We build robot arms, walking machines and small vehicles for research and field use. We need a sealed 24 V brushless servo with built-in gearing and controller to drive one joint.

1. Volume: 1,000 a year.
2. Torque at 24 V: 24.5 N m continuously in still air at room temperature, which is 25 kg on a level 100 mm lever, and 73.5 N m at stall for short moments.
3. Speed: 156 degrees per second unloaded at 24 V, over 180 degrees of controlled travel.
4. Free play: no more than 1 mm at the end of the 100 mm lever.
5. Mounting: our frame plate has a 90.5 x 48.5 mm opening, reachable from both sides. At each end are three M4 screws at 17.5 mm pitch; the two rows are 100 mm apart. Keep within 125 mm over the mounting and 135 mm in height, output included.
6. Output: our horns have 25 internal serrations for an 11.8 mm spline and are held by an M5 screw.
7. Mass: 1,050 g.
8. Environment: outdoor dust and rain, IP65.
9. Supply and command: 16 to 28 V, with pulses of 500 to 2,500 microseconds at 2 to 5 V every 20 ms. One lead, at least 350 mm long, with bare ends; we fit our own plugs.
10. Faults: a blocked output must not burn the servo. Our emergency stop cuts the supply. The joint need not hold without power.
11. Service: the electronics must come out without disturbing the gearing.

The maker has CNC machining, gear cutting, sheet-metal, moulding and electronics assembly shops. Regular suppliers cover castings, forgings, heat treatment, plating, rubber, motors and standard parts.

# The design

**What the joint asks**

1. **Loads.** The stall torque of 73.5 N m puts 735 N on the end of a 100 mm lever. I size the steel for stall and the motor's heat for 24.5 N m.

2. **Ratio.** A 35 x 40 mm brushless motor fits the 48 mm width. Wound for 8,000 rpm on 24 V, it gives 0.0286 N m/A. At 281:1 the joint's 156°/s (26 rpm) takes 26 x 281 = 7,300 rpm and leaves 700 for drag; a 6,550 rpm winding behind 252:1 would leave nothing. At 24 V and 1.04 ohm the motor can draw 23 A and give 0.66 N m, so the train must be at least 73.5/(0.66 x 281) = 40% efficient.

**Folding 281:1 into a 90 x 48 opening**

3. **Spur gears, not a worm.** A single-start worm at 5° lead and a friction of 0.08 is 52% efficient on its own. I expect about 79% from four spur stages, so the worm would heat the winding (79/52)² = 2.3 times as much.

4. **Four stages, not three.** Three equal stages need 6.5:1 each. With a 15-tooth pinion of module 0.9, the last wheel would then be about 88 mm across. Four stages keep it to 39.9 mm:

| Stage | Teeth | Module | Centres, mm | Face, mm | Tooth force at stall |
|---|---|---|---|---|---|
| 1 | 10:76 | 0.4 | 17.2 | 3.5 | 0.15 kN |
| 2 | 25:73 | 0.4 | 19.6 | 5 | 0.45 kN |
| 3 | 12:53 | 0.6 | 19.6 | 13 | 1.7 kN |
| 4 | 15:43 | 0.9 | 26.1 | 18 | 3.8 kN |

5. **A folded train.** Laid out in a line, the centres add up to 82.5 mm; with the last wheel and the motor's radius that makes about 120 mm. Instead, the first and third compound gears share one 7 mm pin and the second stands nearly above the motor. All axes then lie within 45.7 mm.

6. **Motor below, gears above.** A deck at mid-height separates them. The motor hangs at one end, which leaves room beside it for the controller under the output shaft. The body is 109.4 mm high and the spline ends at 119.4 mm.

**Carrying 73.5 N m in small steel**

7. **Gears.** They are 16MnCr5, save the one on the output shaft, and are turned, hobbed, carburised and ground. The last two stages see about 2,100 MPa on their flanks at stall and 2,100 x √(1/3) = 1,200 MPa at rated torque. Only a hard case takes that. Positive profile shift keeps the small pinions from being undercut. The motor pinion's ten teeth see about 1,700 MPa at stall. Their roots lie on 3.3 mm, so its shank and the motor's bore are 3.2 mm.

8. **Wheel to pinion.** The first three wheels are each pressed on a pinion. Estimated grips are 8, 35 and 47 N m against 2.3, 6.5 and 27 N m. At the loose end of its tolerance the third grip falls to about 19 N m, so there the pinion's own teeth also key the wheel.

9. **Middle pin.** Taken as point loads between the supports, the two large mesh forces bend it by at most 49 N m, or 32M/πd³ = 1,450 MPa. The long pinion spreads that load. The pin is hardened to 60 HRC and is held at both ends in steel inserts.

10. **Output shaft.** Gear and spline are one piece. Shear at stall is 16T/πd³: 217 MPa in the 12 mm upper journal and 319 MPa in the 10.55 mm waist. The spline's 10.6 mm core, less its 4.2 mm screw hole, sees 322 MPa. A quenched core of 16MnCr5 yields at 370 MPa in shear, only 15% above that, and a broken shaft drops the load. The shaft is therefore of 18CrNiMo7-6, whose core yields at about 480 MPa, 1.5 times the stress. That sum leaves out the notch at the serrations' roots and the fatigue of repeated stalls; both must be worked out before release.

11. **Output bearings.** Two 6201 ball bearings sit 53.3 mm apart. The upper one carries 4.04 x 25/53.3 + 0.735 x 68.3/53.3 = 2.84 kN of its 3.1 kN static rating. A 6001, at 2.36 kN, would be overloaded.

**Case, water and heat**

12. **Three milled pieces.** At 1,000 a year I mill the case from 6061-T6 and anodise it. A die casting would still need every seat machined. The middle case carries the gears, motor, board and 8 mm ears; the covers open the two sides separately.

13. **Sealing.** A 1 mm cord runs round each seam, outside the screws, so every case screw has a sealing ring under its head. A 12 x 18 x 3 lip seal closes the output. The lead passes through an oblong grommet that cannot turn, and a tie clamps the grommet's sleeve on the lead.

14. **Heat.** Rated torque takes 24.5/(281 x 0.79 x 0.0286) = 3.9 A, which is 15.5 W in a cold winding and about 21 W in a hot one. An 11:75 first stage, 252:1 in all, would make that 27 W and heat the winding by 110 K, to its limit of 130 °C. At 0.48 W/K the case runs 21/0.48 = 44 K above the air. Paste fills the 0.2 mm gap round the motor, and a silicone pad takes the board's heat to the deck. At 20 °C the case thus reaches 64 °C and burns a hand left on it, so it carries three hot-surface warning signs: one on the gear cover and one on each long side, under the frame plate.

**Sensing, limits and wires**

15. **Position.** A magnet on the shaft's lower end faces a sensor on the board, so the output itself is measured, after all the gear play. The controller sets the travel; there is no hard stop.

16. **Blocked output.** The controller limits the current so that the output stops at 73.5 N m, about 11.6 A. After 2 s it drops to rated current. Thermistors cut it further at 130 °C in the winding or 90 °C on the board.

17. **Wiring.** Four keyed plugs face the open bottom. No wire crosses a moving part, and the bottom cover carries none.

**Making**

- Case pieces: milled, tumbled and anodised, with seats, dowel holes and threads masked.
- Gears: turned, hobbed, hardened and ground; the third wheel is also broached. The output shaft is nickel plated.
- Pin inserts: turned and ground 42CrMo4. Magnet holder: turned brass.
- Board: four-layer FR4. Grommet: moulded NBR. Pad: die-cut silicone.
- Bought: motor, bearings, bushes, pin, shims, dowels, seals, screws, magnet, connectors, lead, cable tie and warning signs.

**Assembly and service**

1. Press the insert, lower bush, dowels, lower bearing and pin into the middle case.
2. Press the pinion into the motor shaft with the shaft's far end on an anvil. Paste the can, push the motor up and screw it from above.
3. Fit the first gear, second gear, output shaft and third gear, with their shims and grease.
4. Press on the upper bearing and lower the gear cover. Its dowels stand 13 mm proud and guide it before the bearing enters 9.8 mm.
5. From below, bond in the magnet and its holder, then fit the pad, board, grommet and lead. Plug in, close and stick on the warning signs.
6. For service, take off the bottom cover, pull the four plugs, cut the tie and draw the grommet and lead out of the wall, since they sit under the board's end. Four screws then free the board. A motor change needs the gears out, because the second wheel covers its screws.

**Check against the brief**

1. Volume: the processes suit 1,000 a year.
2. Rated torque: to be tested. I estimate the winding at 20 + 110 x 21/27 = 106 °C, 24 K under its limit; in air above about 40 °C the controller will cut the torque. Stall torque: to be tested; the core of the shaft's spline yields at 1.5 times its stress, and the pin needs a proof load. At 16 V a cold winding still gives stall torque, since 11.6 A needs 12 V; at 130 °C it needs 17 V, and stall falls short.
3. Speed: to be tested. The motor's 8,000 rpm is its speed without drag, and 156°/s takes 7,300 of it. That leaves 24 x 700/8,000 = 2.1 V, or 2 A, for drag, half the current that holds rated torque. The controller keeps the joint to 156°/s. Travel: met, 180°, set by the controller.
4. Free play: to be tested. I estimate up to 0.49°, or 0.86 mm.
5. Mounting and size: met, 90 x 48 mm in the opening, 110 mm over the ears and 119.4 mm high, with three M4 openings at 17.5 mm pitch at each end, in rows 100 mm apart. The grommet's tail stands 9 mm outside the end wall, so the servo goes in from below the plate.
6. Output: met, 25 teeth on 11.8 mm with an M5 thread 7 mm deep.
7. Mass: missed. Case 465, gears and shafts 405, motor 187, bearings and small parts 100 and board 23 make about 1,180 g, 12% over; the lead and the gears' grease come on top and have still to be weighed. That is the price of gears and bearings sized for stall. I ask the buyer whether the joint can carry it.
8. IP65: to be tested.
9. Supply and command: lead met at 430 mm; electrical behaviour to be tested.
10. Blocked output: to be tested. Without power a load can turn the joint, which the brief allows.
11. Service: met; the board comes out from below once the grommet is out, and the lead then needs a new tie.

**At least 130 g too heavy**

The model that follows is still over the mass asked for, and the buyer's answer on that holds up its release.

design.py (build123d, millimetres) builds the pieces and their assembly, and ends with product, the parts list, where each made piece names the folder of its shop programs. Its other words: bodies: what moves as one, the first standing still; joins: how the copies of a body hold; joints: a tree, each at 0 in the pose drawn; flexible: thin and springy; couples: gears, screws, belts and cables; cables: drawn only; order: each copy with the way it comes from, and how far; show: about six seconds of the product at work; in_place: wound, tied or threaded where it sits; yearly: how many are made in a year; spec: the ratings, loads, sizes and flows of such a product; drives: what moves each axis; tools: tool points with their payload. Part 1 of 2:

FILE: design.py
"""24 V brushless servo, 750 kgf cm: a four-stage steel spur train of 281:1 in a sealed aluminium case."""
import math
from collections import namedtuple

from build123d import *


# ---- Case outside. The three case pieces keep their heights above the bottom face.
CASE_L, CASE_W, CASE_H = 90, 48, 109.4  # the plan is a circle of CASE_L cut to CASE_W
CORNER_R = 2
EDGE_BREAK = 0.3
LOWER_SEAM, UPPER_SEAM = 16, 82.5
RELIEF = 1  # height of the rib pattern, and of the boss on it
PATTERN_Z = CASE_H - RELIEF
TOP_Z = PATTERN_Z - RELIEF
BOSS_D, DISC_D, SPINE_W = 26, 37, 15
RIB_L, RIB_W, RIB_PITCH, RIBS, RIB_FRONT = 40, 8, 14, 3, -32
RIB_R, PATTERN_FILLET = 0.8, 1.3
RAMP_L = 7
GROOVE_Z, GROOVE_PITCH, GROOVES, GROOVE_W, GROOVE_DEPTH = 24.5, 5, 9, 1.2, 0.8
EAR_L, EAR_TOP, EAR_T, EAR_R = 110, 81.5, 8, 3
EAR_BREAK_Y = 40  # the ears' top edges are broken from here outward
MOUNT_Y, MOUNT_PITCH, MOUNT_D = 50, 17.5, 4.5  # clearance for M4 screws, ISO 273
OUTPUT_Y = 19
SCREW_X, SCREW_Y, SIDE_SCREW_Y = 20, 35, 8
CORNER_SCREWS = [(x, y) for y in (-SCREW_Y, SCREW_Y) for x in (-SCREW_X, SCREW_X)]
COVER_SCREWS = CORNER_SCREWS + [(x, SIDE_SCREW_Y) for x in (-SCREW_X, SCREW_X)]
HEAD_BORE_D, HEAD_BORE_DEPTH = 5.8, 3.4
SIGN_W, SIGN_T, SIGN_Y, SIGN_Z = 14, 0.15, -22, 67  # hot-surface signs, on the gear cover's spine and on both sides under the frame plate

# ---- Gear train, packed with grease
Gear = namedtuple("Gear", "module teeth shift backlash")
PRESSURE_ANGLE = 20
PINION_1, WHEEL_1 = Gear(0.4, 10, 0.42, 0.02), Gear(0.4, 76, -0.42, 0.07)  # more backlash: the motor is seated from the other side of the deck
PINION_2, WHEEL_2 = Gear(0.4, 25, 0.3, 0.02), Gear(0.4, 73, -0.3, 0.03)
PINION_3, WHEEL_3 = Gear(0.6, 12, 0.45, 0.02), Gear(0.6, 53, -0.28, 0.03)  # the shifts widen the centres to those of stage 2
PINION_4, WHEEL_4 = Gear(0.9, 15, 0.35, 0.02), Gear(0.9, 43, -0.35, 0.04)
FACE_1, FACE_2, FACE_3, FACE_4 = 3.5, 5, 13, 18  # flanks of the last two stages: 2100 MPa at stall, 1200 at rated torque
GEAR_GAP, END_PLAY, SHIM_T = 0.5, 0.2, 0.5
LEAD_IN, FINE_LEAD_IN = 0.3, 0.2


def centres(pinion, wheel):
    return pinion.module * (pinion.teeth + wheel.teeth) / 2


def tip_d(gear):
    return gear.module * (gear.teeth + 2 + 2 * gear.shift)


def root_d(gear):
    return gear.module * (gear.teeth - 2.5 + 2 * gear.shift)


MIDDLE_Y = OUTPUT_Y - centres(PINION_4, WHEEL_4)
END_Y = MIDDLE_Y - centres(PINION_2, WHEEL_2)
MOTOR_Y = MIDDLE_Y - centres(PINION_1, WHEEL_1)
DECK_UNDER, DECK_Z, CEILING_Z = 40, 51.5, 95
WHEEL_1_Z = DECK_Z + SHIM_T
WHEEL_2_Z = WHEEL_1_Z + FACE_1 + GEAR_GAP
MIDDLE_SHIM_Z = WHEEL_2_Z + FACE_2 + GEAR_GAP
PINION_4_Z = MIDDLE_SHIM_Z + SHIM_T
WHEEL_4_Z = PINION_4_Z + GEAR_GAP
HUB_TOP = WHEEL_4_Z + FACE_4
WHEEL_3_Z = HUB_TOP + GEAR_GAP
TOP_SHIM_Z = CEILING_Z - SHIM_T
POST_D, POST_TOP, POST_CLEAR_R = 12, 63, 15.6  # the post over the motor pinion carries the second gear's lower bush
# The third pinion is cut on its own shaft, whose journals run in wrapped bushes
Bush = namedtuple("Bush", "bore d length lead")
POST_BUSH, COVER_BUSH = Bush(4, 5.5, 4, 0.5), Bush(6, 8, 6, 0.6)
PINION_3_Z = POST_TOP - POST_BUSH.length
HUB_D, BELL_D, BELL_WALL, BELL_ROOF = 12, 13, 1.5, 3  # the second wheel's hub stands on a bell over the post
BELL_DEPTH = POST_TOP + SHIM_T + GEAR_GAP - WHEEL_2_Z
BELL_OUTSIDE, BELL_H = BELL_D + 2 * BELL_WALL, BELL_DEPTH + BELL_ROOF
# The wheels are pressed on; at a friction of 0.12 they hold 8, 35 and 47 N m, and carry 2.3, 6.5 and 27 at stall
Hub = namedtuple("Hub", "bore press")
HUB_1, HUB_2, HUB_3 = Hub(9.1, 0.04), Hub(6, 0.025), Hub(11.7, 0.04)
HUB_1_SHRINK, HUB_3_SHRINK = 0.03, 0.02  # by so much a press closes a hollow pinion's bore
# The fourth pinion's teeth, turned down to stubs, also key its wheel; the broach runs out in a groove
STUB_D, STUB_L, STUB_CLEAR, KEY_PLAY, KEY_RECESS_D, CHIP_GROOVE_D, CHIP_GROOVE_W = 13.6, 2.2, 0.2, 0.04, 12.3, 14.6, 1.1
GREASE_GROOVE_D, GREASE_GROOVE_W = 7.5, 4.15  # between the two lands of the fourth pinion's bore
ROOT_R = 0.5  # at the foot of a hardened hub or journal
MIDDLE_PIN_D, MIDDLE_PIN_L, PIN_END_ROOM = 7, 60, 1.5  # pressed in the deck's insert, sliding in the cover's
RUNNING_PLAY, SLIP, PIN_PRESS = 0.02, 0.02, 0.01
MIDDLE_PIN_M6 = MIDDLE_PIN_D + PIN_PRESS  # the pin as it is ground, to ISO 286 m6
INSERT_D, INSERT_L, INSERT_PRESS, INSERT_LEAD = 12, 7.5, 0.03, 0.5  # the press closes an insert's bore by 0.01
MIDDLE_PIN_Z = DECK_Z - INSERT_L
PIN_ROOM_D, PIN_ROOM_TOP = 7.5, MIDDLE_PIN_Z + MIDDLE_PIN_L + PIN_END_ROOM
PILOT_UNDER, PILOT_PAST = 0.2, 1  # a reamed hole's drill is so much smaller and deeper
OUTPUT_ROOM_R, TRAIN_ROOM_R, TRAIN_ROOM_END = 20.3, 15.5, -42.1
SIDE_ROOM_Y, SIDE_ROOM_L = -13.5, 41  # the gear room is widened between the cover screws
VAULT_X, VAULT_Y, VAULT_W, VAULT_L, VAULT_R, VAULT_DEPTH = 14.4, -13.5, 12.4, 36, 6, 10.5  # pockets in the cover's ceiling

# ---- Output shaft. At stall it bears 220 MPa of shear in the journal and 320 at the spline's roots; it is carburised all over, and its quenched core of 18CrNiMo7-6 yields at about 480.
SPLINE_D, SPLINE_FOOT, SPLINE_TOP, SPLINE_CHAMFER = 11.8, CASE_H + 0.7, CASE_H + 10, 0.7  # 25T servo spline
SPLINE = Gear(0.4, 25, 2, 0)  # so large a shift leaves shallow V-shaped serrations
WAIST_D, WAIST_R, WAIST_Z = 10.55, 6, SPLINE_FOOT - ROOT_R  # the hob runs out in a smooth, solid waist, as thick as the spline's core, where a shaper would leave a collar
HORN_THREAD, HORN_THREAD_L, HORN_DRILL, HORN_DRILL_L = 5, 7, 4.2, 9  # M5 for the horn's screw
BEARING_BORE, BEARING_D, BEARING_W = 12, 32, 10  # 6201, 3.1 kN static; at stall on a lever of 100 they carry 2.85 and 2.4 kN
BEARING_PRESS, BEARING_CLEAR_D, BEARING_RELIEF = 0.01, 27, 0.3
BEARING_SLIDE, BEARING_FLOAT = 0.01, 0.2  # the upper bearing slides in an H7 seat, so the cover lifts off it
UPPER_BEARING_Z = CEILING_Z - BEARING_FLOAT
SHOULDER_D, UNDERCUT_W, UNDERCUT_D = 16, 1.1, 11.5  # only the lower journal, which carries no torque, is undercut
SHAFT_Z = DECK_Z - BEARING_W - 0.5
SHAFT_HOLE_D = 12.3
SEAL_LAND_D, SHAFT_SEAL_D, SHAFT_SEAL_W, SHAFT_SEAL_TOP, LIP_BITE = 11.95, 18, 3, CASE_H - 1, 0.2  # lip seal 12 x 18 x 3 on an h11 land; grease fills the waist above it
SHAFT_SEAL_Z = CEILING_Z + BEARING_W + BEARING_RELIEF  # the mouth of its seat
MAGNET_D, MAGNET_POCKET_D, MAGNET_T, MAGNET_Z = 6, 6.1, 2.5, 37.5
HOLDER_D, STEM_D, STEM_L, STEM_HOLE_L, GLUE_GAP = 9, 6, 4, 32, 0.04  # the hole runs on to lighten the shaft

# ---- Motor
MOTOR_D, MOTOR_L, MOTOR_Z, MOTOR_CLEAR = 35, 40, 42.5, 0.2  # heat-conducting paste fills the gap round the can
MOTOR_PILOT_D, MOTOR_PILOT_L, MOTOR_PILOT_DEPTH = 13, 4, 4.5
MOTOR_SHAFT_D, ROTOR_D, ROTOR_L = 6, 17, 26
MOTOR_SCREW_PITCH, MOTOR_SCREW_L, MOTOR_THREAD_L = 25, 10, 6
MOTOR_HEAD_BORE_D = 6.5  # DIN 974
MOTOR_SCREWS = [(side * MOTOR_SCREW_PITCH / 2, MOTOR_Y) for side in (-1, 1)]
MOTOR_PINION_L, SHANK_D, SHANK_L, SHANK_PRESS = 5, 3.2, 7, 0.015  # the pinion is too small to bore: its shank is pressed into the motor's hollow shaft, with retaining compound for 175 C
MOTOR_PINION_Z = WHEEL_2_Z - MOTOR_PINION_L - SHANK_L
PINION_ROOM_D, PINION_ROOM_TOP = 7.2, WHEEL_2_Z + 0.7

# ---- Case inside
BAY_W, BAY_L, BAY_CHAMFER, BAY_R, BAY_FRONT = 42, 82, 11.5, 6.5, -14
FLOOR_T, LEDGE_Z, LEDGE_W = 2, 5, 1  # the ledge in the bottom cover leaves a wall round the screw heads
WELL_R, WELL_END, SEAT_X, SEAT_FRONT, SEAT_REAR = 3.5, 40, 13, -5, 24.5
SEAL_CORD, SEAL_INSET, SEAL_R, SEAL_GROOVE_W, SEAL_GROOVE_DEPTH = 1, 1.4, 3, 1.2, 0.8
M3_CLEAR, M3_CLOSE, M3_DRILL = 3.4, 3.2, 2.5  # ISO 273; the close hole leaves a seat for a sealing screw's ring
COVER_SCREW_L, BOTTOM_SCREW_L, SCREW_THREAD_L = 30, 25, 18
COVER_THREAD_L, BOTTOM_THREAD_L, CASE_DRILL_PAST = 10, 14, 1.5
HEAD_SEAL_CORD, HEAD_GROOVE_D, HEAD_GROOVE_DEPTH = 0.6, 4.5, 0.45  # the captive ring under a sealing screw's head
# The gear cover's dowels stand 13 proud, so they lead it onto the bearing (9.8), the middle pin (9) and the journal (5.3)
Dowel = namedtuple("Dowel", "d length seat hole places")
COVER_DOWEL = Dowel(3, 20, 7, 13.3, [(side * 15, side * 37.5) for side in (-1, 1)])
BOTTOM_DOWEL = Dowel(2, 8, 5, 4, [(side * 15, side * 38.3) for side in (-1, 1)])
LEAD_D, LEAD_Z = 5.5, 25
GROMMET_BORE, GROMMET_HOLE_L, GROMMET_HOLE_W, GROMMET_SEAT_Y = 5, 13, 10, 43.2  # the oblong hole keeps the lead from twisting
GROMMET_SQUEEZE, FLANGE_RIM, SEAT_RIM, FLANGE_T, BARB_RIM, BARB_L, TAIL_D, TAIL_L = 0.2, 2, 2.5, 2, 1.2, 2.5, 7.5, 9
SLEEVE_D, SLEEVE_L, TIE_BITE = 8, 4, 0.3  # the tie clamps the grommet's inner sleeve on the lead
TIE_W, TIE_T, TIE_HEAD_L, TIE_HEAD_W, TIE_HEAD_H = 2.5, 1, 5, 4.7, 3.6

# ---- Board and plugs. The board hangs under the deck with its sockets toward the bottom; places on it are as seen from there.
BOARD_T, BOARD_Z, BOARD_GAP, BOARD_R = 1.6, 34.5, 0.7, 1.5
BOARD_SCREWS = [(side * 16.5, y) for y in (-8.5, 28) for side in (-1, 1)]
BOARD_THREAD, BOARD_DRILL, BOARD_HOLE_D, BOARD_SCREW_L, BOARD_THREAD_L, BOARD_DRILL_L = 2.5, 2.05, 2.7, 6, 5.5, 6.5
PAD_L, PAD_W, PAD_T, PAD_Y, PAD_SQUEEZE, PAD_R, PAD_ROOM, PAD_RECESS = 30, 8, 1.5, -0.4, 0.3, 3, 0.3, 0.5
PAD_TOP = BOARD_Z + PAD_T - PAD_SQUEEZE
SINK_Z, SINK_END = PAD_TOP - PAD_RECESS, PAD_Y + PAD_W / 2 + 1.2
Style = namedtuple("Style", "height plug_h nose pin_d hole_d pin_l pin_off")
AMASS, JST_PH = Style(10.7, 6.5, 6, 1.6, 1.8, 2.8, 0), Style(6, 2, 4.8, 0.5, 0.75, 3.4, 0.55)
Socket = namedtuple("Socket", "style poles pitch length width at turn")
SOCKETS = {"Supply": Socket(AMASS, 2, 5, 10.2, 5.2, (-16.3, 18), -90),  # XT30
           "Phase": Socket(AMASS, 3, 3.5, 11.9, 5.2, (0, 7), 0),  # MR30
           "Hall": Socket(JST_PH, 6, 2, 13.9, 4.5, (16.5, 16.5), 90),
           "Command": Socket(JST_PH, 2, 2, 5.9, 4.5, (9.5, 28), 0)}
SHROUD_WALL, PLUG_GRIP, KEY_CORNER = 0.5, 0.02, 0.6
LEAD_END_X, LEAD_END_Y, TAILS_L = -172, -50, 45  # the lead is 430 long; its power and servo plugs are left off

UP = (Align.CENTER, Align.CENTER, Align.MIN)
DOWN = (Align.CENTER, Align.CENTER, Align.MAX)


# ---------------------------------------------------------------- outlines

def level(z):
    return Plane.XY.offset(z)


def spots(points, z, up=True):
    """Places on a face at height z that looks up or down."""
    return Locations(*[Location((x, y, z), (0 if up else 180, 0, 0)) for x, y in points])


def case_plan(inset=0, corner=CORNER_R):
    with BuildSketch() as plan:
        Circle(CASE_L / 2 - inset)
        Rectangle(CASE_W - 2 * inset, 2 * CASE_L, mode=Mode.INTERSECT)
        fillet(plan.vertices().filter_by(lambda v: abs(v.X) > CASE_W / 4), corner)
    return plan.sketch


def seal_groove_plan():
    with BuildSketch() as plan:
        add(case_plan(SEAL_INSET - SEAL_GROOVE_W / 2, SEAL_R + SEAL_GROOVE_W / 2))
        add(case_plan(SEAL_INSET + SEAL_GROOVE_W / 2, SEAL_R - SEAL_GROOVE_W / 2), mode=Mode.SUBTRACT)
    return plan.sketch


def ear_plan():
    with BuildSketch() as plan:
        RectangleRounded(CASE_W, EAR_L, EAR_R)
        with Locations(*[(x, side * (MOUNT_Y + EAR_L / 4)) for x in (-MOUNT_PITCH, MOUNT_PITCH) for side in (-1, 1)]):
            SlotCenterToCenter(EAR_L / 2, MOUNT_D, rotation=90, mode=Mode.SUBTRACT)
    return plan.sketch


def pattern_plan():
    """The raised pattern on the gear cover: disc, spine and cross ribs."""
    with BuildSketch() as plan:
        with Locations((0, OUTPUT_Y)):
            Circle(DISC_D / 2)
        with Locations((0, RIB_FRONT - RAMP_L)):
            Rectangle(SPINE_W, OUTPUT_Y - RIB_FRONT + RAMP_L, align=(Align.CENTER, Align.MIN))
        with Locations(*[(0, RIB_FRONT + RIB_W / 2 + k * RIB_PITCH) for k in range(RIBS)]):
            RectangleRounded(RIB_L, RIB_W, RIB_R)
        fillet(plan.vertices().filter_by(lambda v: abs(v.X) < DISC_D / 2 - 1 and v.Y > RIB_FRONT - 1), PATTERN_FILLET)
    return plan.sketch


def gear_room_plan():
    with BuildSketch() as plan:
        with Locations((0, OUTPUT_Y)):
            Circle(OUTPUT_ROOM_R)
        SlotCenterPoint((0, (TRAIN_ROOM_END + TRAIN_ROOM_R + OUTPUT_Y) / 2), (0, OUTPUT_Y), 2 * TRAIN_ROOM_R)
        with Locations((0, SIDE_ROOM_Y)):
            RectangleRounded(BAY_W, SIDE_ROOM_L, BAY_R)
    return plan.sketch


def vault_plan():
    with BuildSketch() as plan:
        with Locations((-VAULT_X, VAULT_Y), (VAULT_X, VAULT_Y)):
            RectangleRounded(VAULT_W, VAULT_L, VAULT_R)
    return plan.sketch


def post_plan():
    with BuildSketch() as plan:
        with Locations((0, END_Y)):
            Circle(POST_D / 2)
        with Locations((0, MIDDLE_Y)):
            Circle(POST_CLEAR_R, mode=Mode.SUBTRACT)  # the first wheel passes here
    return plan.sketch


def bay_outline(inset=0, corner=BAY_R):
    """A rectangle whose corners are cut off for the case screws."""
    with BuildSketch() as plan:
        Rectangle(BAY_W - 2 * inset, BAY_L - 2 * inset)
        chamfer(plan.vertices(), BAY_CHAMFER - inset * (2 - math.sqrt(2)))
        fillet(plan.vertices(), corner)
    return plan.sketch


def motor_chamber():
    with BuildSketch() as plan:
        with Locations((0, MOTOR_Y)):
            Circle(MOTOR_D / 2 + MOTOR_CLEAR)
    return plan.sketch


def bay_plan(inset=0):
    """The middle case's room for the board, its plugs and leads."""
    with BuildSketch() as plan:
        add(bay_outline(inset, BAY_R - inset))
        with Locations((0, BAY_FRONT + inset)):
            RectangleRounded(BAY_W - 2 * inset, BAY_L, BAY_R - inset, align=(Align.CENTER, Align.MIN), mode=Mode.INTERSECT)
    return plan.sketch


def with_chamber(room):
    with BuildSketch() as plan:
        add(room)
        add(motor_chamber())
    return plan.sketch


def well_plan(wide_from=SINK_END, narrow_from=SINK_END):
    """A room over the board that spares the seats of its four screws."""
    with BuildSketch() as plan:
        with Locations((0, SEAT_REAR)):
            RectangleRounded(BAY_W, SEAT_REAR - wide_from, WELL_R, align=(Align.CENTER, Align.MAX))
        with Locations((0, WELL_END)):
            RectangleRounded(2 * SEAT_X, WELL_END - narrow_from, BAY_R, align=(Align.CENTER, Align.MAX))
    return plan.sketch


def sink_plan():
    """The step from the board's seats to the heat sink."""
    return with_chamber(well_plan(SEAT_FRONT, MOTOR_Y))


def pad_plan(room=0):
    with BuildSketch() as plan:
        with Locations((0, PAD_Y)):
            RectangleRounded(PAD_L + 2 * room, PAD_W + 2 * room, PAD_R + room)
    return plan.sketch


def grommet_plan(rim=0):
    with BuildSketch() as plan:
        SlotOverall(GROMMET_HOLE_L + 2 * rim, GROMMET_HOLE_W + 2 * rim)
    return plan.sketch


def flank(gear, radii, play=0):
    """(radius, angle from the tooth's middle) along an involute flank; radial under the base circle."""
    pitch_r, alpha = gear.module * gear.teeth / 2, math.radians(PRESSURE_ANGLE)
    thickness = gear.module * (math.pi / 2 + 2 * gear.shift * math.tan(alpha)) - gear.backlash + play
    rolls = [math.acos(min(1, pitch_r * math.cos(alpha) / r)) for r in radii]
    return [(r, thickness / 2 / pitch_r + math.tan(alpha) - alpha - math.tan(a) + a) for r, a in zip(radii, rolls)]


def polar(r, angle):
    return r * math.cos(angle), r * math.sin(angle)


def tooth_gap(gear):
    """The gap beside a tooth on +x; the hob leaves a fillet at each root"""
    root, tip, pitch = root_d(gear) / 2, tip_d(gear) / 2, 2 * math.pi / gear.teeth
    start = max(root, gear.module * gear.teeth / 2 * math.cos(math.radians(PRESSURE_ANGLE)))
    side = flank(gear, [start + (tip + 0.05 - start) * (k / 5) ** 1.5 for k in range(6)])
    foot, head = side[0][1], side[-1][1]
    with BuildSketch() as gap:
        with BuildLine():
            Spline([polar(r, a) for r, a in side])
            Spline([polar(r, pitch - a) for r, a in side])
            Polyline(polar(tip + 0.05, head), polar(tip + gear.module, pitch / 2), polar(tip + 0.05, pitch - head))
            ThreePointArc(polar(root, foot), polar(root, pitch / 2), polar(root, pitch - foot))
            if start > root:
                Line(polar(root, foot), polar(start, foot))
                Line(polar(root, pitch - foot), polar(start, pitch - foot))
        make_face()
    return gap.sketch


def tooth_gaps(gear):
    with BuildSketch() as gaps:
        with PolarLocations(0, gear.teeth):
            add(tooth_gap(gear))
    return gaps.sketch


def waist_end(d):
    """The height at which the output shaft's waist has widened to d."""
    return WAIST_Z - math.sqrt(WAIST_R ** 2 - (WAIST_R - (d - WAIST_D) / 2) ** 2)


def waist_section():
    """What is turned away under the spline; heights above the case's bottom."""
    rim, floor = SHAFT_HOLE_D / 2, WAIST_D / 2
    with BuildSketch(Plane.XZ) as section:
        with BuildLine():
            RadiusArc((rim, waist_end(SHAFT_HOLE_D)), (floor, WAIST_Z), WAIST_R)
            RadiusArc((floor, WAIST_Z), (floor + ROOT_R, SPLINE_FOOT), ROOT_R)
            Polyline((floor + ROOT_R, SPLINE_FOOT), (rim, SPLINE_FOOT), (rim, waist_end(SHAFT_HOLE_D)))
        make_face()
    return section.sketch


def key_outline():
    """The broached star in the third wheel that takes the fourth pinion's stub teeth."""
    inner, outer = KEY_RECESS_D / 2 - 0.1, (STUB_D + STUB_CLEAR) / 2
    side = flank(PINION_4, [inner + (outer - inner) * k / 3 for k in range(4)], KEY_PLAY)
    tooth = [(r, -a) for r, a in side] + side[::-1]
    return [polar(r, a + 2 * math.pi * k / PINION_4.teeth) for k in range(PINION_4.teeth) for r, a in tooth]


def turned(profile, roots=()):
    """The half section, as (diameter, z), of a round piece; roots: the corners that are rounded."""
    with BuildSketch(Plane.XZ) as section:
        with BuildLine():
            Polyline([(d / 2, z) for d, z in profile], close=True)
        make_face()
        for d, z in roots:
            fillet(section.vertices().sort_by_distance((d / 2, z, 0))[0], ROOT_R)
    return section.sketch


def bore_profile(d, length, lead=LEAD_IN):
    """A through bore with a lead-in at both ends, from the top down."""
    return [(d + 2 * lead, length), (d, length - lead), (d, lead), (d + 2 * lead, 0)]


def rim_profile(d, z0, z1, lead=LEAD_IN):
    """An outside diameter with both edges broken, from the bottom up."""
    return [(d - 2 * lead, z0), (d, z0 + lead), (d, z1 - lead), (d - 2 * lead, z1)]


def seat(d, depth, lead=LEAD_IN):
    """A flat-bottomed bore with a lead-in, sunk from z = 0."""
    with BuildPart() as bore:
        Cylinder(d / 2, depth, align=DOWN)
        if lead:
            Cone(d / 2 - 0.1, d / 2 + lead, lead + 0.1, align=DOWN)
    return bore.part


def drilled(d, depth):
    """A blind hole of that full depth with the drill's point, sunk from z = 0."""
    with BuildPart() as hole:
        revolve(turned([(0, 0), (d, 0), (d, -depth), (0, -depth - d / 2 / math.tan(math.radians(59)))]), Axis.Z)
    return hole.part


def tapped(thread, thread_l, drill, drill_l):
    with BuildPart() as hole:
        add(drilled(drill, drill_l))
        add(seat(thread, thread_l, 0))
    return hole.part


def reamed(d, depth, lead=FINE_LEAD_IN):
    with BuildPart() as hole:
        add(seat(round(d, 1) - PILOT_UNDER, depth + PILOT_PAST, 0))
        add(seat(d, depth, lead))
    return hole.part


def screw_passage(length):
    """Counterbore and clearance hole of a case screw."""
    with BuildPart() as hole:
        add(seat(HEAD_BORE_D, HEAD_BORE_DEPTH, 0))
        add(seat(M3_CLOSE, length, 0))
    return hole.part


# ---------------------------------------------------------------- case

def make_gear_cover():
    with BuildPart() as cover:
        with BuildSketch(level(UPPER_SEAM)):
            add(case_plan())
        extrude(amount=TOP_Z - UPPER_SEAM)
        chamfer(cover.edges().group_by(Axis.Z)[-1], EDGE_BREAK)
        with BuildSketch(level(TOP_Z)):
            add(pattern_plan())
        extrude(amount=RELIEF)
        with BuildSketch(Plane.YZ):  # the spine runs out in a ramp
            Polygon((RIB_FRONT - RAMP_L, TOP_Z), (RIB_FRONT, PATTERN_Z), (RIB_FRONT - RAMP_L, PATTERN_Z), align=None)
        extrude(amount=RIB_L / 2, both=True, mode=Mode.SUBTRACT)
        with Locations((0, OUTPUT_Y, PATTERN_Z)):
            Cylinder(BOSS_D / 2, RELIEF, align=UP)
        chamfer(cover.edges().group_by(Axis.Z)[-1], EDGE_BREAK)
        with spots(COVER_SCREWS, TOP_Z):
            add(screw_passage(TOP_Z - UPPER_SEAM), mode=Mode.SUBTRACT)
        with BuildSketch(level(UPPER_SEAM)):  # gear room
            add(gear_room_plan())
        extrude(amount=CEILING_Z - UPPER_SEAM, mode=Mode.SUBTRACT)
        with BuildSketch(level(CEILING_Z)):
            add(vault_plan())
        extrude(amount=VAULT_DEPTH, mode=Mode.SUBTRACT)
        with spots([(0, OUTPUT_Y)], CEILING_Z, up=False):  # bearing seat and relief over its inner ring
            add(seat(BEARING_D + BEARING_SLIDE, BEARING_W), mode=Mode.SUBTRACT)
            add(seat(BEARING_CLEAR_D, BEARING_W + BEARING_RELIEF, 0), mode=Mode.SUBTRACT)
            Hole(SHAFT_HOLE_D / 2)
        with spots([(0, OUTPUT_Y)], SHAFT_SEAL_Z, up=False):  # the lip seal's seat
            add(seat(SHAFT_SEAL_D, SHAFT_SEAL_TOP - SHAFT_SEAL_Z), mode=Mode.SUBTRACT)
        with spots([(0, MIDDLE_Y)], CEILING_Z, up=False):
            add(seat(INSERT_D, INSERT_L), mode=Mode.SUBTRACT)
            add(seat(PIN_ROOM_D, PIN_ROOM_TOP - CEILING_Z, 0), mode=Mode.SUBTRACT)
        with spots([(0, END_Y)], CEILING_Z, up=False):
            add(seat(COVER_BUSH.d, COVER_BUSH.length), mode=Mode.SUBTRACT)
        with spots(COVER_DOWEL.places, UPPER_SEAM, up=False):
            add(reamed(COVER_DOWEL.d + PIN_PRESS + SLIP, COVER_DOWEL.hole, LEAD_IN), mode=Mode.SUBTRACT)
    return cover.part


def make_middle_case():
    with BuildPart() as case:
        with BuildSketch(level(EAR_TOP)):
            add(ear_plan())
            with Locations((0, -MOUNT_Y), (0, MOUNT_Y)):
                Circle(MOUNT_D / 2, mode=Mode.SUBTRACT)
        extrude(amount=-EAR_T)
        chamfer(case.edges().group_by(Axis.Z)[-1], EDGE_BREAK)
        with Locations((0, 0, EAR_TOP)):
            Box(CASE_W, 2 * EAR_BREAK_Y, EAR_T, align=DOWN)
        with BuildSketch(level(LOWER_SEAM)):
            add(case_plan())
        extrude(amount=UPPER_SEAM - LOWER_SEAM)
        chamfer(case.edges().group_by(Axis.Z)[-1], EDGE_BREAK)
        with BuildSketch(*[level(GROOVE_Z + k * GROOVE_PITCH) for k in range(GROOVES)]):
            Rectangle(2 * CASE_W, 2 * CASE_L)
            add(case_plan(GROOVE_DEPTH, CORNER_R - GROOVE_DEPTH), mode=Mode.SUBTRACT)
        extrude(amount=GROOVE_W / 2, both=True, mode=Mode.SUBTRACT)
        # Above the deck: gear room, post, seats, seal groove and threads
        with BuildSketch(level(DECK_Z)):
            add(gear_room_plan())
        extrude(amount=UPPER_SEAM - DECK_Z, mode=Mode.SUBTRACT)
        with BuildSketch(level(DECK_Z)):
            add(post_plan())
        extrude(amount=POST_TOP - DECK_Z)
        with BuildSketch(level(UPPER_SEAM)):
            add(seal_groove_plan())
        extrude(amount=-SEAL_GROOVE_DEPTH, mode=Mode.SUBTRACT)
        with spots([(0, OUTPUT_Y)], DECK_Z):
            add(seat(BEARING_D - BEARING_PRESS, BEARING_W), mode=Mode.SUBTRACT)
            add(seat(BEARING_CLEAR_D, DECK_Z - DECK_UNDER, 0), mode=Mode.SUBTRACT)
        with spots([(0, MIDDLE_Y)], DECK_Z):
            add(seat(INSERT_D, INSERT_L), mode=Mode.SUBTRACT)
        with spots([(0, END_Y)], POST_TOP):
            add(reamed(POST_BUSH.d, POST_BUSH.length), mode=Mode.SUBTRACT)
        with spots(MOTOR_SCREWS, DECK_Z):
            CounterBoreHole(M3_CLEAR / 2, MOTOR_HEAD_BORE_D / 2, HEAD_BORE_DEPTH, DECK_Z - MOTOR_Z)
        with spots(COVER_SCREWS, UPPER_SEAM):
            add(tapped(3, COVER_THREAD_L, M3_DRILL, COVER_THREAD_L + CASE_DRILL_PAST), mode=Mode.SUBTRACT)
        with spots(COVER_DOWEL.places, UPPER_SEAM):
            add(reamed(COVER_DOWEL.d, COVER_DOWEL.seat), mode=Mode.SUBTRACT)
        # Under the deck: bay, heat sink, well, motor chamber, threads and the lead's entry
        for plan, z in (with_chamber(bay_plan()), BOARD_Z), (sink_plan(), SINK_Z), (pad_plan(PAD_ROOM), PAD_TOP), (well_plan(), DECK_UNDER), (motor_chamber(), MOTOR_Z):
            with BuildSketch(level(LOWER_SEAM)):
                add(plan)
            extrude(amount=z - LOWER_SEAM, mode=Mode.SUBTRACT)
        with spots([(0, MOTOR_Y)], MOTOR_Z, up=False):
            add(seat(MOTOR_PILOT_D + SLIP, MOTOR_PILOT_DEPTH), mode=Mode.SUBTRACT)
            add(seat(PINION_ROOM_D, PINION_ROOM_TOP - MOTOR_Z, 0), mode=Mode.SUBTRACT)
        with spots(BOARD_SCREWS, BOARD_Z, up=False):
            add(tapped(BOARD_THREAD, BOARD_THREAD_L, BOARD_DRILL, BOARD_DRILL_L), mode=Mode.SUBTRACT)
        with spots(CORNER_SCREWS, LOWER_SEAM, up=False):
            add(tapped(3, BOTTOM_THREAD_L, M3_DRILL, BOTTOM_THREAD_L + CASE_DRILL_PAST), mode=Mode.SUBTRACT)
        with spots(BOTTOM_DOWEL.places, LOWER_SEAM, up=False):
            add(reamed(BOTTOM_DOWEL.d, BOTTOM_DOWEL.seat), mode=Mode.SUBTRACT)
        for rim, y in (SEAT_RIM, GROMMET_SEAT_Y), (0, BAY_L / 2 - 1):
            with BuildSketch(Plane((0, y, LEAD_Z), x_dir=(1, 0, 0), z_dir=(0, 1, 0))):
                add(grommet_plan(rim))
            extrude(amount=CASE_L / 2 - y, mode=Mode.SUBTRACT)
    return case.part


def make_bottom_cover():
    with BuildPart() as cover:
        with BuildSketch():
            add(case_plan())
        extrude(amount=LOWER_SEAM)
        chamfer(cover.edges().group_by(Axis.Z)[0], EDGE_BREAK)
        chamfer(cover.edges().group_by(Axis.Z)[-1], EDGE_BREAK / 2)
        for plan, z in (with_chamber(bay_outline()), LEDGE_Z), (with_chamber(bay_outline(LEDGE_W)), FLOOR_T), (seal_groove_plan(), LOWER_SEAM - SEAL_GROOVE_DEPTH):
            with BuildSketch(level(z)):
                add(plan)
            extrude(amount=LOWER_SEAM - z, mode=Mode.SUBTRACT)
        with spots(BOTTOM_DOWEL.places, LOWER_SEAM):
            add(reamed(BOTTOM_DOWEL.d + PIN_PRESS + SLIP, BOTTOM_DOWEL.hole), mode=Mode.SUBTRACT)
        with spots(CORNER_SCREWS, 0, up=False):
            add(screw_passage(LOWER_SEAM), mode=Mode.SUBTRACT)
    return cover.part


# ---------------------------------------------------------------- gear train; each piece has z = 0 at its lower end

def output_shaft_profile():
    """From the lower end up; heights above the case's bottom."""
    journal, land = BEARING_BORE + BEARING_PRESS, UPPER_BEARING_Z + BEARING_W
    return [(journal - 2 * LEAD_IN, SHAFT_Z), (journal, SHAFT_Z + LEAD_IN), (journal, DECK_Z - UNDERCUT_W), (UNDERCUT_D, DECK_Z - UNDERCUT_W), (UNDERCUT_D, DECK_Z),
            (SHOULDER_D, DECK_Z), (SHOULDER_D, WHEEL_4_Z), *rim_profile(tip_d(WHEEL_4), WHEEL_4_Z, HUB_TOP), (SHOULDER_D, HUB_TOP), (SHOULDER_D, UPPER_BEARING_Z),
            (journal, UPPER_BEARING_Z), (journal, land), (SEAL_LAND_D, land + LEAD_IN), (SEAL_LAND_D, WAIST_Z), (SPLINE_D, WAIST_Z),
            (SPLINE_D, SPLINE_TOP - SPLINE_CHAMFER), (SPLINE_D - 2 * SPLINE_CHAMFER, SPLINE_TOP)]


def output_shaft_roots():
    return [(d, z - SHAFT_Z) for d, z in ((SHOULDER_D, WHEEL_4_Z), (SHOULDER_D, HUB_TOP), (BEARING_BORE + BEARING_PRESS, UPPER_BEARING_Z))]


def make_output_shaft():
    with BuildPart() as shaft:
        revolve(turned([(d, z - SHAFT_Z) for d, z in [(0, SHAFT_Z), *output_shaft_profile(), (0, SPLINE_TOP)]], output_shaft_roots()), Axis.Z)
        with BuildSketch(level(WHEEL_4_Z - SHAFT_Z)):  # output gear
            add(tooth_gaps(WHEEL_4))
        extrude(amount=FACE_4, mode=Mode.SUBTRACT)
        revolve(Pos(0, 0, -SHAFT_Z) * waist_section(), Axis.Z, mode=Mode.SUBTRACT)
        with BuildSketch(level(WAIST_Z - SHAFT_Z)):
            add(tooth_gaps(SPLINE))
        extrude(amount=SPLINE_TOP - WAIST_Z, mode=Mode.SUBTRACT)
        with spots([(0, 0)], SPLINE_TOP - SHAFT_Z):
            add(tapped(HORN_THREAD, HORN_THREAD_L, HORN_DRILL, HORN_DRILL_L), mode=Mode.SUBTRACT)
            add(seat(HORN_THREAD, 1), mode=Mode.SUBTRACT)
        with spots([(0, 0)], 0, up=False):  # takes the magnet holder's stem
            add(drilled(STEM_D, STEM_HOLE_L), mode=Mode.SUBTRACT)
            add(seat(STEM_D, 1), mode=Mode.SUBTRACT)
    return shaft.part


def plain_gear(gear, outside, inside=None, roots=()):
    """A turned blank, bored or solid, with teeth wherever it is larger than their roots."""
    length = outside[-1][1]
    with BuildPart() as blank:
        revolve(turned(outside + (inside or [(0, length), (0, 0)]), roots), Axis.Z)
        extrude(tooth_gaps(gear), amount=length, dir=(0, 0, 1), mode=Mode.SUBTRACT)
    return blank.part


def motor_pinion_profile():
    shank = SHANK_D + SHANK_PRESS
    return [(shank - 2 * LEAD_IN, 0), (shank, LEAD_IN), (shank, SHANK_L), (tip_d(PINION_1), SHANK_L), *rim_profile(tip_d(PINION_1), SHANK_L, SHANK_L + MOTOR_PINION_L, FINE_LEAD_IN)[2:]]


def first_wheel_profiles():
    return rim_profile(tip_d(WHEEL_1), 0, FACE_1, FINE_LEAD_IN), bore_profile(HUB_1.bore, FACE_1)


def second_pinion_profiles():
    spigot, length = HUB_1.bore + HUB_1.press, MIDDLE_SHIM_Z - END_PLAY - WHEEL_1_Z
    return ([(spigot - 2 * FINE_LEAD_IN, 0), (spigot, FINE_LEAD_IN), (spigot, FACE_1), *rim_profile(tip_d(PINION_2), FACE_1, length, FINE_LEAD_IN)],
            bore_profile(MIDDLE_PIN_M6 + RUNNING_PLAY + HUB_1_SHRINK, length, FINE_LEAD_IN))


def second_wheel_profiles():
    length = HUB_TOP - WHEEL_2_Z
    return ([*rim_profile(tip_d(WHEEL_2), 0, FACE_2, FINE_LEAD_IN), (BELL_OUTSIDE, FACE_2), *rim_profile(BELL_OUTSIDE, FACE_2, BELL_H)[2:], (HUB_D, BELL_H),
             *rim_profile(HUB_D, BELL_H, length)[2:]],
            [*bore_profile(HUB_2.bore, length)[:2], (HUB_2.bore, BELL_DEPTH), (BELL_D, BELL_DEPTH), (BELL_D, LEAD_IN), (BELL_D + 2 * LEAD_IN, 0)])


def second_wheel_roots():
    return [(BELL_OUTSIDE, FACE_2), (HUB_D, BELL_H), (BELL_D, BELL_DEPTH)]


def third_pinion_profile():
    """Lower journal, the second wheel's seat, teeth and upper journal."""
    lower, spigot, upper = POST_BUSH.bore - RUNNING_PLAY, HUB_2.bore + HUB_2.press, COVER_BUSH.bore - RUNNING_PLAY
    foot, teeth_from, teeth_to = POST_BUSH.length + SHIM_T, HUB_TOP - PINION_3_Z, TOP_SHIM_Z - END_PLAY - PINION_3_Z
    length = teeth_to + COVER_BUSH.length
    return [(lower - 2 * LEAD_IN, 0), (lower, LEAD_IN), (lower, foot), (spigot - 2 * LEAD_IN, foot), (spigot, foot + LEAD_IN), (spigot, teeth_from),
            *rim_profile(tip_d(PINION_3), teeth_from, teeth_to, FINE_LEAD_IN), (upper, teeth_to), (upper, length - LEAD_IN), (upper - 2 * LEAD_IN, length)]


def third_wheel_profiles():
    keys = STUB_L + STUB_CLEAR
    return (rim_profile(tip_d(WHEEL_3), 0, FACE_3),
            [*bore_profile(HUB_3.bore, FACE_3)[:2], (HUB_3.bore, keys + CHIP_GROOVE_W), (CHIP_GROOVE_D, keys + CHIP_GROOVE_W), (CHIP_GROOVE_D, keys),
             (KEY_RECESS_D, keys), (KEY_RECESS_D, FINE_LEAD_IN), (KEY_RECESS_D + 2 * FINE_LEAD_IN, 0)])


def fourth_pinion_profiles():
    spigot, bore, length, shoulder = HUB_3.bore + HUB_3.press, MIDDLE_PIN_M6 + RUNNING_PLAY, TOP_SHIM_Z - END_PLAY - PINION_4_Z, WHEEL_3_Z - PINION_4_Z
    return ([*rim_profile(tip_d(PINION_4), 0, shoulder)[:2], (tip_d(PINION_4), shoulder), (STUB_D, shoulder), (STUB_D, shoulder + STUB_L - LEAD_IN),
             (STUB_D - 2 * LEAD_IN, shoulder + STUB_L), (spigot, shoulder + STUB_L), (spigot, length - LEAD_IN), (spigot - 2 * LEAD_IN, length)],
            [*bore_profile(bore + HUB_3_SHRINK, length)[:2], (bore + HUB_3_SHRINK, shoulder + GREASE_GROOVE_W), (GREASE_GROOVE_D, shoulder + GREASE_GROOVE_W),
             (GREASE_GROOVE_D, shoulder), (bore, shoulder), *bore_profile(bore, length)[2:]])


def make_motor_pinion():
    return plain_gear(PINION_1, motor_pinion_profile())


def make_first_wheel():
    return plain_gear(WHEEL_1, *first_wheel_profiles())


def make_second_pinion():
    return plain_gear(PINION_2, *second_pinion_profiles())


def make_second_wheel():
    return plain_gear(WHEEL_2, *second_wheel_profiles(), second_wheel_roots())


def make_third_pinion():
    return plain_gear(PINION_3, third_pinion_profile())


def make_third_wheel():
    with BuildPart() as wheel:
        add(plain_gear(WHEEL_3, *third_wheel_profiles()))
        with BuildSketch():
            Polygon(*key_outline(), align=None)
        extrude(amount=STUB_L + STUB_CLEAR, mode=Mode.SUBTRACT)
    return wheel.part


def make_fourth_pinion():
    return plain_gear(PINION_4, *fourth_pinion_profiles())


def insert_profiles(bore):
    return rim_profile(INSERT_D + INSERT_PRESS, 0, INSERT_L), bore_profile(bore, INSERT_L, INSERT_LEAD)


def pin_insert(bore):
    outside, inside = insert_profiles(bore)
    with BuildPart() as insert:
        revolve(turned(outside + inside), Axis.Z)
    return insert.part


def make_middle_insert():
    return pin_insert(MIDDLE_PIN_D)


def make_cover_insert():
    return pin_insert(MIDDLE_PIN_M6 + SLIP)


def holder_profile():
    flange, stem = SHAFT_Z - MAGNET_Z, STEM_D - GLUE_GAP
    return [(HOLDER_D - 2 * LEAD_IN, 0), (HOLDER_D, LEAD_IN), (HOLDER_D, flange), (stem, flange), (stem, flange + STEM_L - LEAD_IN), (stem - 2 * LEAD_IN, flange + STEM_L)]


def make_magnet_holder():  # brass keeps the magnet's field off the steel shaft
    profile = holder_profile()
    with BuildPart() as holder:
        revolve(turned([(0, 0), *profile, (0, profile[-1][1])]), Axis.Z)
        with spots([(0, 0)], 0, up=False):
            add(seat(MAGNET_POCKET_D, MAGNET_T), mode=Mode.SUBTRACT)
    return holder.part


# ---------------------------------------------------------------- board and rubber

def pin_row(kind):
    return [((k - (kind.poles - 1) / 2) * kind.pitch, kind.style.pin_off) for k in range(kind.poles)]


def socket_place(kind, height=0):
    """On the board, so far above its socket side."""
    return Location((*kind.at, BOARD_T + height), (0, 0, kind.turn))


def main_board_plan():
    with BuildSketch() as plan:
        add(bay_plan(BOARD_GAP))
        with Locations((0, MOTOR_Y)):
            Circle(MOTOR_D / 2 + MOTOR_CLEAR + BOARD_GAP, mode=Mode.SUBTRACT)
        fillet(plan.vertices().group_by(Axis.Y)[0], BOARD_R)
    return plan.sketch


def make_main_board():
    with BuildPart() as board:
        extrude(main_board_plan(), amount=BOARD_T)
        with spots(BOARD_SCREWS, BOARD_T):
            Hole(BOARD_HOLE_D / 2)
        for kind in SOCKETS.values():
            with Locations(socket_place(kind)), Locations(*pin_row(kind)):
                Hole(kind.style.hole_d / 2)
    return board.part


def make_thermal_pad():  # drawn at its free thickness
    with BuildPart() as pad:
        extrude(pad_plan(), amount=PAD_T)
    return pad.part


def make_grommet():
    """z = 0 is the flange's face on the wall; the tail points up"""
    wall = GROMMET_SEAT_Y - BAY_L / 2
    with BuildPart() as grommet:
        extrude(grommet_plan(FLANGE_RIM), amount=FLANGE_T)
        chamfer(grommet.edges().group_by(Axis.Z)[-1], FLANGE_T / 4)
        extrude(grommet_plan(GROMMET_SQUEEZE), amount=-wall)
        with BuildSketch(level(-wall)):
            add(grommet_plan(BARB_RIM))
        extrude(amount=-BARB_L)
        chamfer(grommet.edges().group_by(Axis.Z)[0], BARB_RIM + 0.5)
        with Locations((0, 0, -wall - BARB_L)):
            Cylinder(SLEEVE_D / 2, SLEEVE_L, align=DOWN)
        with Locations((0, 0, FLANGE_T)):
            Cone(GROMMET_HOLE_W / 2, TAIL_D / 2, TAIL_L, align=UP)
        with spots([(0, 0)], FLANGE_T + TAIL_L):
            Hole(GROMMET_BORE / 2)
    return grommet.part


# ---------------------------------------------------------------- bought parts

def make_motor():
    """Can and stator; z = 0 is the mounting face"""
    with BuildPart() as motor:
        Cylinder(MOTOR_D / 2, MOTOR_L, align=DOWN)
        chamfer(motor.edges().filter_by(GeomType.CIRCLE), 0.5)
        Cylinder(MOTOR_PILOT_D / 2, MOTOR_PILOT_L, align=UP)
        chamfer(motor.edges().group_by(Axis.Z)[-1], LEAD_IN)
        with spots([(0, 0)], MOTOR_PILOT_L):
            Hole(MOTOR_SHAFT_D / 2 + RUNNING_PLAY)
        with Locations((0, 0, -MOTOR_L / 2)):
            Cylinder(ROTOR_D / 2 + 0.4, ROTOR_L + 0.2, mode=Mode.SUBTRACT)
        with spots([(x, 0) for x, _ in MOTOR_SCREWS], 0):
            Hole(1.5, MOTOR_THREAD_L)
    return motor.part


def make_motor_rotor():
    end = MOTOR_PINION_Z + SHANK_L - MOTOR_Z
    with BuildPart() as rotor:
        with Locations((0, 0, end)):
            Cylinder(MOTOR_SHAFT_D / 2, end + MOTOR_L, align=DOWN)
            chamfer(rotor.edges().group_by(Axis.Z)[-1], FINE_LEAD_IN)
            add(seat(SHANK_D, SHANK_L + 1, FINE_LEAD_IN), mode=Mode.SUBTRACT)
        with Locations((0, 0, -MOTOR_L / 2)):
            Cylinder(ROTOR_D / 2, ROTOR_L)
    return rotor.part


def ring(bore, outside, width, lead=0):
    with BuildPart() as part:
        Cylinder(outside / 2, width, align=UP)
        if lead:
            chamfer(part.edges().filter_by(GeomType.CIRCLE), lead)
        Cylinder(bore / 2, width, align=UP, mode=Mode.SUBTRACT)
    return part.part


def make_bearing_inner():  # its bore's corners clear the journal's root
    with BuildPart() as inner:
        revolve(turned([(18.4, 0), (18.4, BEARING_W), *bore_profile(BEARING_BORE, BEARING_W, ROOT_R)]), Axis.Z)
    return inner.part


def make_bearing_outer():  # with its balls and seals
    return ring(18.9, BEARING_D, BEARING_W, LEAD_IN)


def make_bush(kind):  # a rolled steel strip lined with bronze and PTFE
    nose = kind.d - 2 * kind.lead * math.tan(math.radians(20))
    with BuildPart() as bush:
        revolve(turned([(nose, 0), (kind.d, kind.lead), (kind.d, kind.length - kind.lead), (nose, kind.length), *bore_profile(kind.bore, kind.length, (kind.d - kind.bore) / 10)]), Axis.Z)
        Box(0.15, kind.d, kind.length, align=(Align.CENTER, Align.MIN, Align.MIN), mode=Mode.SUBTRACT)  # the joint, on the unloaded side
    return bush.part


def make_shaft_seal():
    """z = 0 is the outer face; the lip is drawn free"""
    lip = SEAL_LAND_D - 2 * LIP_BITE
    section = [(0.93, 0), (1, 0.1), (1, 0.9), (0.93, 1), (0.72, 1), (0.72, 0.3), (0.42, 0.3), (0.32, 0.95), (0.15, 0.97), (0, 0.85), (0, 0.8), (0.15, 0.5), (0.2, 0)]
    with BuildPart() as seal:
        revolve(turned([(lip + out * (SHAFT_SEAL_D - lip), along * SHAFT_SEAL_W) for out, along in section]), Axis.Z)
    return seal.part


def make_shim(d, outside):  # DIN 988
    return ring(d + 0.06, outside, SHIM_T)


def make_pin(d, length):
    with BuildPart() as pin:
        Cylinder(d / 2, length, align=UP)
        chamfer(pin.edges().filter_by(GeomType.CIRCLE), min(d / 10, LEAD_IN))
    return pin.part


def make_cap_screw(length):  # ISO 4762, M3
    d, head_d, key = 3, 5.5, 2.5
    with BuildPart() as screw:
        revolve(turned([(0, -length), (0.76 * d, -length), (d, 0.12 * d - length), (d, 0), (head_d, 0), (head_d, 0.9 * d), (head_d - d / 6, d), (0, d)]), Axis.Z)
        with BuildSketch(level(d)):
            RegularPolygon(key / 2, 6, major_radius=False)
        extrude(amount=-0.55 * d, mode=Mode.SUBTRACT)
    return screw.part


def make_sealing_screw(length):  # ISO 4762 with a groove under its head for the captive ring
    with BuildPart() as screw:
        add(make_cap_screw(length))
        add(ring(3, HEAD_GROOVE_D, HEAD_GROOVE_DEPTH), mode=Mode.SUBTRACT)
    return screw.part


def make_pan_screw(length):  # ISO 7045, M2.5
    d, head_d, head_h, recess = BOARD_THREAD, 5, 2.1, 2.5
    with BuildPart() as screw:
        revolve(turned([(0, -length), (0.76 * d, -length), (d, 0.12 * d - length), (d, 0), (head_d, 0), (head_d, head_h), (0, head_h)]), Axis.Z)
        fillet(screw.edges().group_by(Axis.Z)[-1], head_h / 2)
        with BuildSketch(level(head_h)):
            Rectangle(recess, recess / 4)
            Rectangle(recess / 4, recess)
        extrude(amount=-0.6 * head_h, mode=Mode.SUBTRACT)
    return screw.part


def make_o_ring(bore, cord):
    with BuildPart() as seal:
        Torus((bore + cord) / 2, cord / 2)
    return seal.part


def make_case_seal():  # an O-ring, as it lies in its groove
    path = case_plan(SEAL_INSET, SEAL_R).wire()
    with BuildPart() as seal:
        with BuildSketch(Plane(path @ 0, z_dir=path % 0)):
            Circle(SEAL_CORD / 2)
        sweep(path=path)
    return seal.part


def keyed(length, width):
    """A plug's section, with one corner cut off so that it goes in one way only."""
    with BuildSketch() as section:
        Rectangle(length, width)
        chamfer(section.vertices().sort_by(Axis((0, 0, 0), (1, 1, 0)))[-1], KEY_CORNER)
    return section.sketch


def make_socket(kind):
    with BuildPart() as socket:
        extrude(keyed(kind.length, kind.width), amount=kind.style.height)
        with BuildSketch(level(kind.style.height)):
            add(keyed(kind.length - 2 * SHROUD_WALL, kind.width - 2 * SHROUD_WALL))
        extrude(amount=-kind.style.nose, mode=Mode.SUBTRACT)
        with Locations(*pin_row(kind)):
            Cylinder(kind.style.pin_d / 2, kind.style.pin_l, align=DOWN)
    return socket.part

def make_plug(kind):
    """z = 0 lies on the socket's mouth"""
    with BuildPart() as plug:
        extrude(keyed(kind.length - 2 * SHROUD_WALL + PLUG_GRIP, kind.width - 2 * SHROUD_WALL + PLUG_GRIP), amount=0.1 - kind.style.nose)
        chamfer(plug.edges().group_by(Axis.Z)[0], 0.2)
        extrude(keyed(kind.length, kind.width), amount=kind.style.plug_h)
    return plug.part


def make_cable_tie():  # drawn tight on the grommet's sleeve, against a pull and a twist
    r = SLEEVE_D / 2 - TIE_BITE
    with BuildPart() as tie:
        with Locations((-r - TIE_T / 2, 0, -r - TIE_HEAD_H / 2)):
            Box(TIE_HEAD_L, TIE_HEAD_W, TIE_HEAD_H)
            fillet(tie.edges().filter_by(Axis.Z), TIE_HEAD_L / 5)
            fillet(tie.faces().sort_by(Axis.Z)[0].edges(), TIE_T / 3)
            Box(TIE_T * 2, TIE_W + 0.6, TIE_HEAD_H, mode=Mode.SUBTRACT)  # the slot for the tail
            Box(TIE_T, TIE_W, TIE_HEAD_H)  # the tail, cut flush
        with BuildSketch(Plane.XZ):  # the strap leaves the head sideways and comes back down into it
            Circle(r + TIE_T)
            with Locations((-(r + TIE_T) / 2, -(r + TIE_T) / 2)):
                Rectangle(r + TIE_T, r + TIE_T)
            Circle(r, mode=Mode.SUBTRACT)
            with Locations((-r / 2, -r / 2)):
                Rectangle(r, r, mode=Mode.SUBTRACT)
        extrude(amount=TIE_W / 2, both=True)
    return tie.part


def make_warning_sign():  # ISO 7010 W017, hot surface
    with BuildPart() as sign:
        with BuildSketch():
            Polygon((-SIGN_W / 2, 0), (SIGN_W / 2, 0), (0, SIGN_W * math.sqrt(3) / 2), align=None)
        extrude(amount=SIGN_T)
    return sign.part


# ---------------------------------------------------------------- assembly

def meshed(turn, gear, mate, toward):
    """How far the mate is turned, that lies in the direction toward from a gear."""
    return (toward + 180 + 180 / mate.teeth - (turn - toward) * gear.teeth / mate.teeth) % 360


OUTPUT_TURN = -90
THIRD_TURN = meshed(OUTPUT_TURN, WHEEL_4, PINION_4, -90)
SECOND_TURN = meshed(THIRD_TURN, WHEEL_3, PINION_3, -90)
FIRST_TURN = meshed(SECOND_TURN, WHEEL_2, PINION_2, 90)
MOTOR_TURN = meshed(FIRST_TURN, WHEEL_1, PINION_1, -90)
ON_BOARD = Location((0, 0, BOARD_Z), (0, 180, 0))
SLEEVE_END = BAY_L / 2 - BARB_L - SLEEVE_L
SIGN_PLACES = [Location((0, SIGN_Y, PATTERN_Z)),
               *[Location((side * CASE_W / 2, 0, SIGN_Z), (0, 0, side * 90)) * Location((0, 0, 0), (90, 0, 0)) for side in (1, -1)]]


def on_axis(y, z, turn=0):
    return Location((0, y, z), (0, 0, turn))


def socket_at(name):
    return ON_BOARD * socket_place(SOCKETS[name])


def plug_at(name):
    return ON_BOARD * socket_place(SOCKETS[name], SOCKETS[name].style.height)


if __name__ == "__main__":
    inner_ring, outer_ring, middle_shim = make_bearing_inner(), make_bearing_outer(), make_shim(MIDDLE_PIN_D, 13)
    cover_dowel, dowel = (make_pin(kind.d + PIN_PRESS, kind.length) for kind in (COVER_DOWEL, BOTTOM_DOWEL))
    case_seal, head_seal = make_case_seal(), make_o_ring(3, HEAD_SEAL_CORD)
    cover_screw, bottom_screw = make_sealing_screw(COVER_SCREW_L), make_sealing_screw(BOTTOM_SCREW_L)
    motor_screw, board_screw = make_cap_screw(MOTOR_SCREW_L), make_pan_screw(BOARD_SCREW_L)
    ring_depth = HEAD_BORE_DEPTH - HEAD_GROOVE_DEPTH / 2
    warning_sign = make_warning_sign()
    assembly = Compound(children=[
        Location((0, 0, 0)) * make_middle_case(),  # Middle case-1
        Location((0, 0, 0)) * make_gear_cover(),  # Gear cover-1
        Location((0, 0, 0)) * make_bottom_cover(),  # Bottom cover-1
        on_axis(OUTPUT_Y, SHAFT_Z, OUTPUT_TURN) * make_output_shaft(),  # Output shaft-1
        on_axis(MIDDLE_Y, PINION_4_Z, THIRD_TURN) * make_fourth_pinion(),  # Fourth pinion-1
        on_axis(MIDDLE_Y, WHEEL_3_Z, THIRD_TURN) * make_third_wheel(),  # Third wheel-1
        on_axis(END_Y, PINION_3_Z, SECOND_TURN) * make_third_pinion(),  # Third pinion-1
        on_axis(END_Y, WHEEL_2_Z, SECOND_TURN) * make_second_wheel(),  # Second wheel-1
        on_axis(MIDDLE_Y, WHEEL_1_Z, FIRST_TURN) * make_second_pinion(),  # Second pinion-1
        on_axis(MIDDLE_Y, WHEEL_1_Z, FIRST_TURN) * make_first_wheel(),  # First wheel-1
        on_axis(MOTOR_Y, MOTOR_PINION_Z, MOTOR_TURN) * make_motor_pinion(),  # Motor pinion-1
        on_axis(MOTOR_Y, MOTOR_Z) * make_motor(),  # Motor-1
        on_axis(MOTOR_Y, MOTOR_Z, MOTOR_TURN) * make_motor_rotor(),  # Motor rotor-1
        *[on_axis(OUTPUT_Y, z) * inner_ring for z in (DECK_Z - BEARING_W, UPPER_BEARING_Z)],  # Bearing inner ring
        *[on_axis(OUTPUT_Y, z) * outer_ring for z in (DECK_Z - BEARING_W, UPPER_BEARING_Z)],  # Bearing outer ring
        on_axis(MIDDLE_Y, MIDDLE_PIN_Z) * make_middle_insert(),  # Middle insert-1
        on_axis(MIDDLE_Y, CEILING_Z) * make_cover_insert(),  # Cover insert-1
        on_axis(MIDDLE_Y, MIDDLE_PIN_Z) * make_pin(MIDDLE_PIN_M6, MIDDLE_PIN_L),  # Middle pin-1
        on_axis(END_Y, PINION_3_Z) * make_bush(POST_BUSH),  # Post bush-1
        on_axis(END_Y, CEILING_Z) * make_bush(COVER_BUSH),  # Cover bush-1
        *[on_axis(MIDDLE_Y, z) * middle_shim for z in (DECK_Z, MIDDLE_SHIM_Z, TOP_SHIM_Z)],  # Middle shim
        on_axis(END_Y, POST_TOP) * make_shim(POST_BUSH.bore, 8),  # End shim-1
        on_axis(END_Y, TOP_SHIM_Z) * make_shim(COVER_BUSH.bore, 12),  # Cover shim-1
        *[Location((x, y, UPPER_SEAM - COVER_DOWEL.seat)) * cover_dowel for x, y in COVER_DOWEL.places],  # Cover dowel
        *[Location((x, y, LOWER_SEAM + BOTTOM_DOWEL.seat - BOTTOM_DOWEL.length)) * dowel for x, y in BOTTOM_DOWEL.places],  # Dowel
        on_axis(OUTPUT_Y, MAGNET_Z) * make_magnet_holder(),  # Magnet holder-1
        on_axis(OUTPUT_Y, MAGNET_Z) * make_pin(MAGNET_D, MAGNET_T),  # Magnet-1
        Location((0, OUTPUT_Y, SHAFT_SEAL_TOP), (180, 0, 0)) * make_shaft_seal(),  # Shaft seal-1
        *[Location((0, 0, z - SEAL_GROOVE_DEPTH / 2)) * case_seal for z in (UPPER_SEAM, LOWER_SEAM)],  # Case seal
        *[Location((x, y, TOP_Z - HEAD_BORE_DEPTH)) * cover_screw for x, y in COVER_SCREWS],  # Cover screw
        *[Location((x, y, TOP_Z - ring_depth)) * head_seal for x, y in COVER_SCREWS],  # Screw seal
        *[Location((x, y, HEAD_BORE_DEPTH), (180, 0, 0)) * bottom_screw for x, y in CORNER_SCREWS],  # Bottom screw
        *[Location((x, y, ring_depth)) * head_seal for x, y in CORNER_SCREWS],  # Bottom screw seal
        *[Location((x, y, DECK_Z - HEAD_BORE_DEPTH)) * motor_screw for x, y in MOTOR_SCREWS],  # Motor screw
        *[ON_BOARD * Location((x, y, BOARD_T)) * board_screw for x, y in BOARD_SCREWS],  # Board screw
        ON_BOARD * make_main_board(),  # Main board-1
        Location((0, 0, BOARD_Z - PAD_SQUEEZE / 2)) * make_thermal_pad(),  # Thermal pad-1
        Location((0, GROMMET_SEAT_Y, LEAD_Z), (-90, 0, 0)) * make_grommet(),  # Grommet-1
        Location((0, SLEEVE_END + TIE_W / 2 + LEAD_IN, LEAD_Z), (0, -45, 0)) * make_cable_tie(),  # Cable tie-1
        socket_at("Supply") * make_socket(SOCKETS["Supply"]),  # Supply socket-1
        plug_at("Supply") * make_plug(SOCKETS["Supply"]),  # Supply plug-1
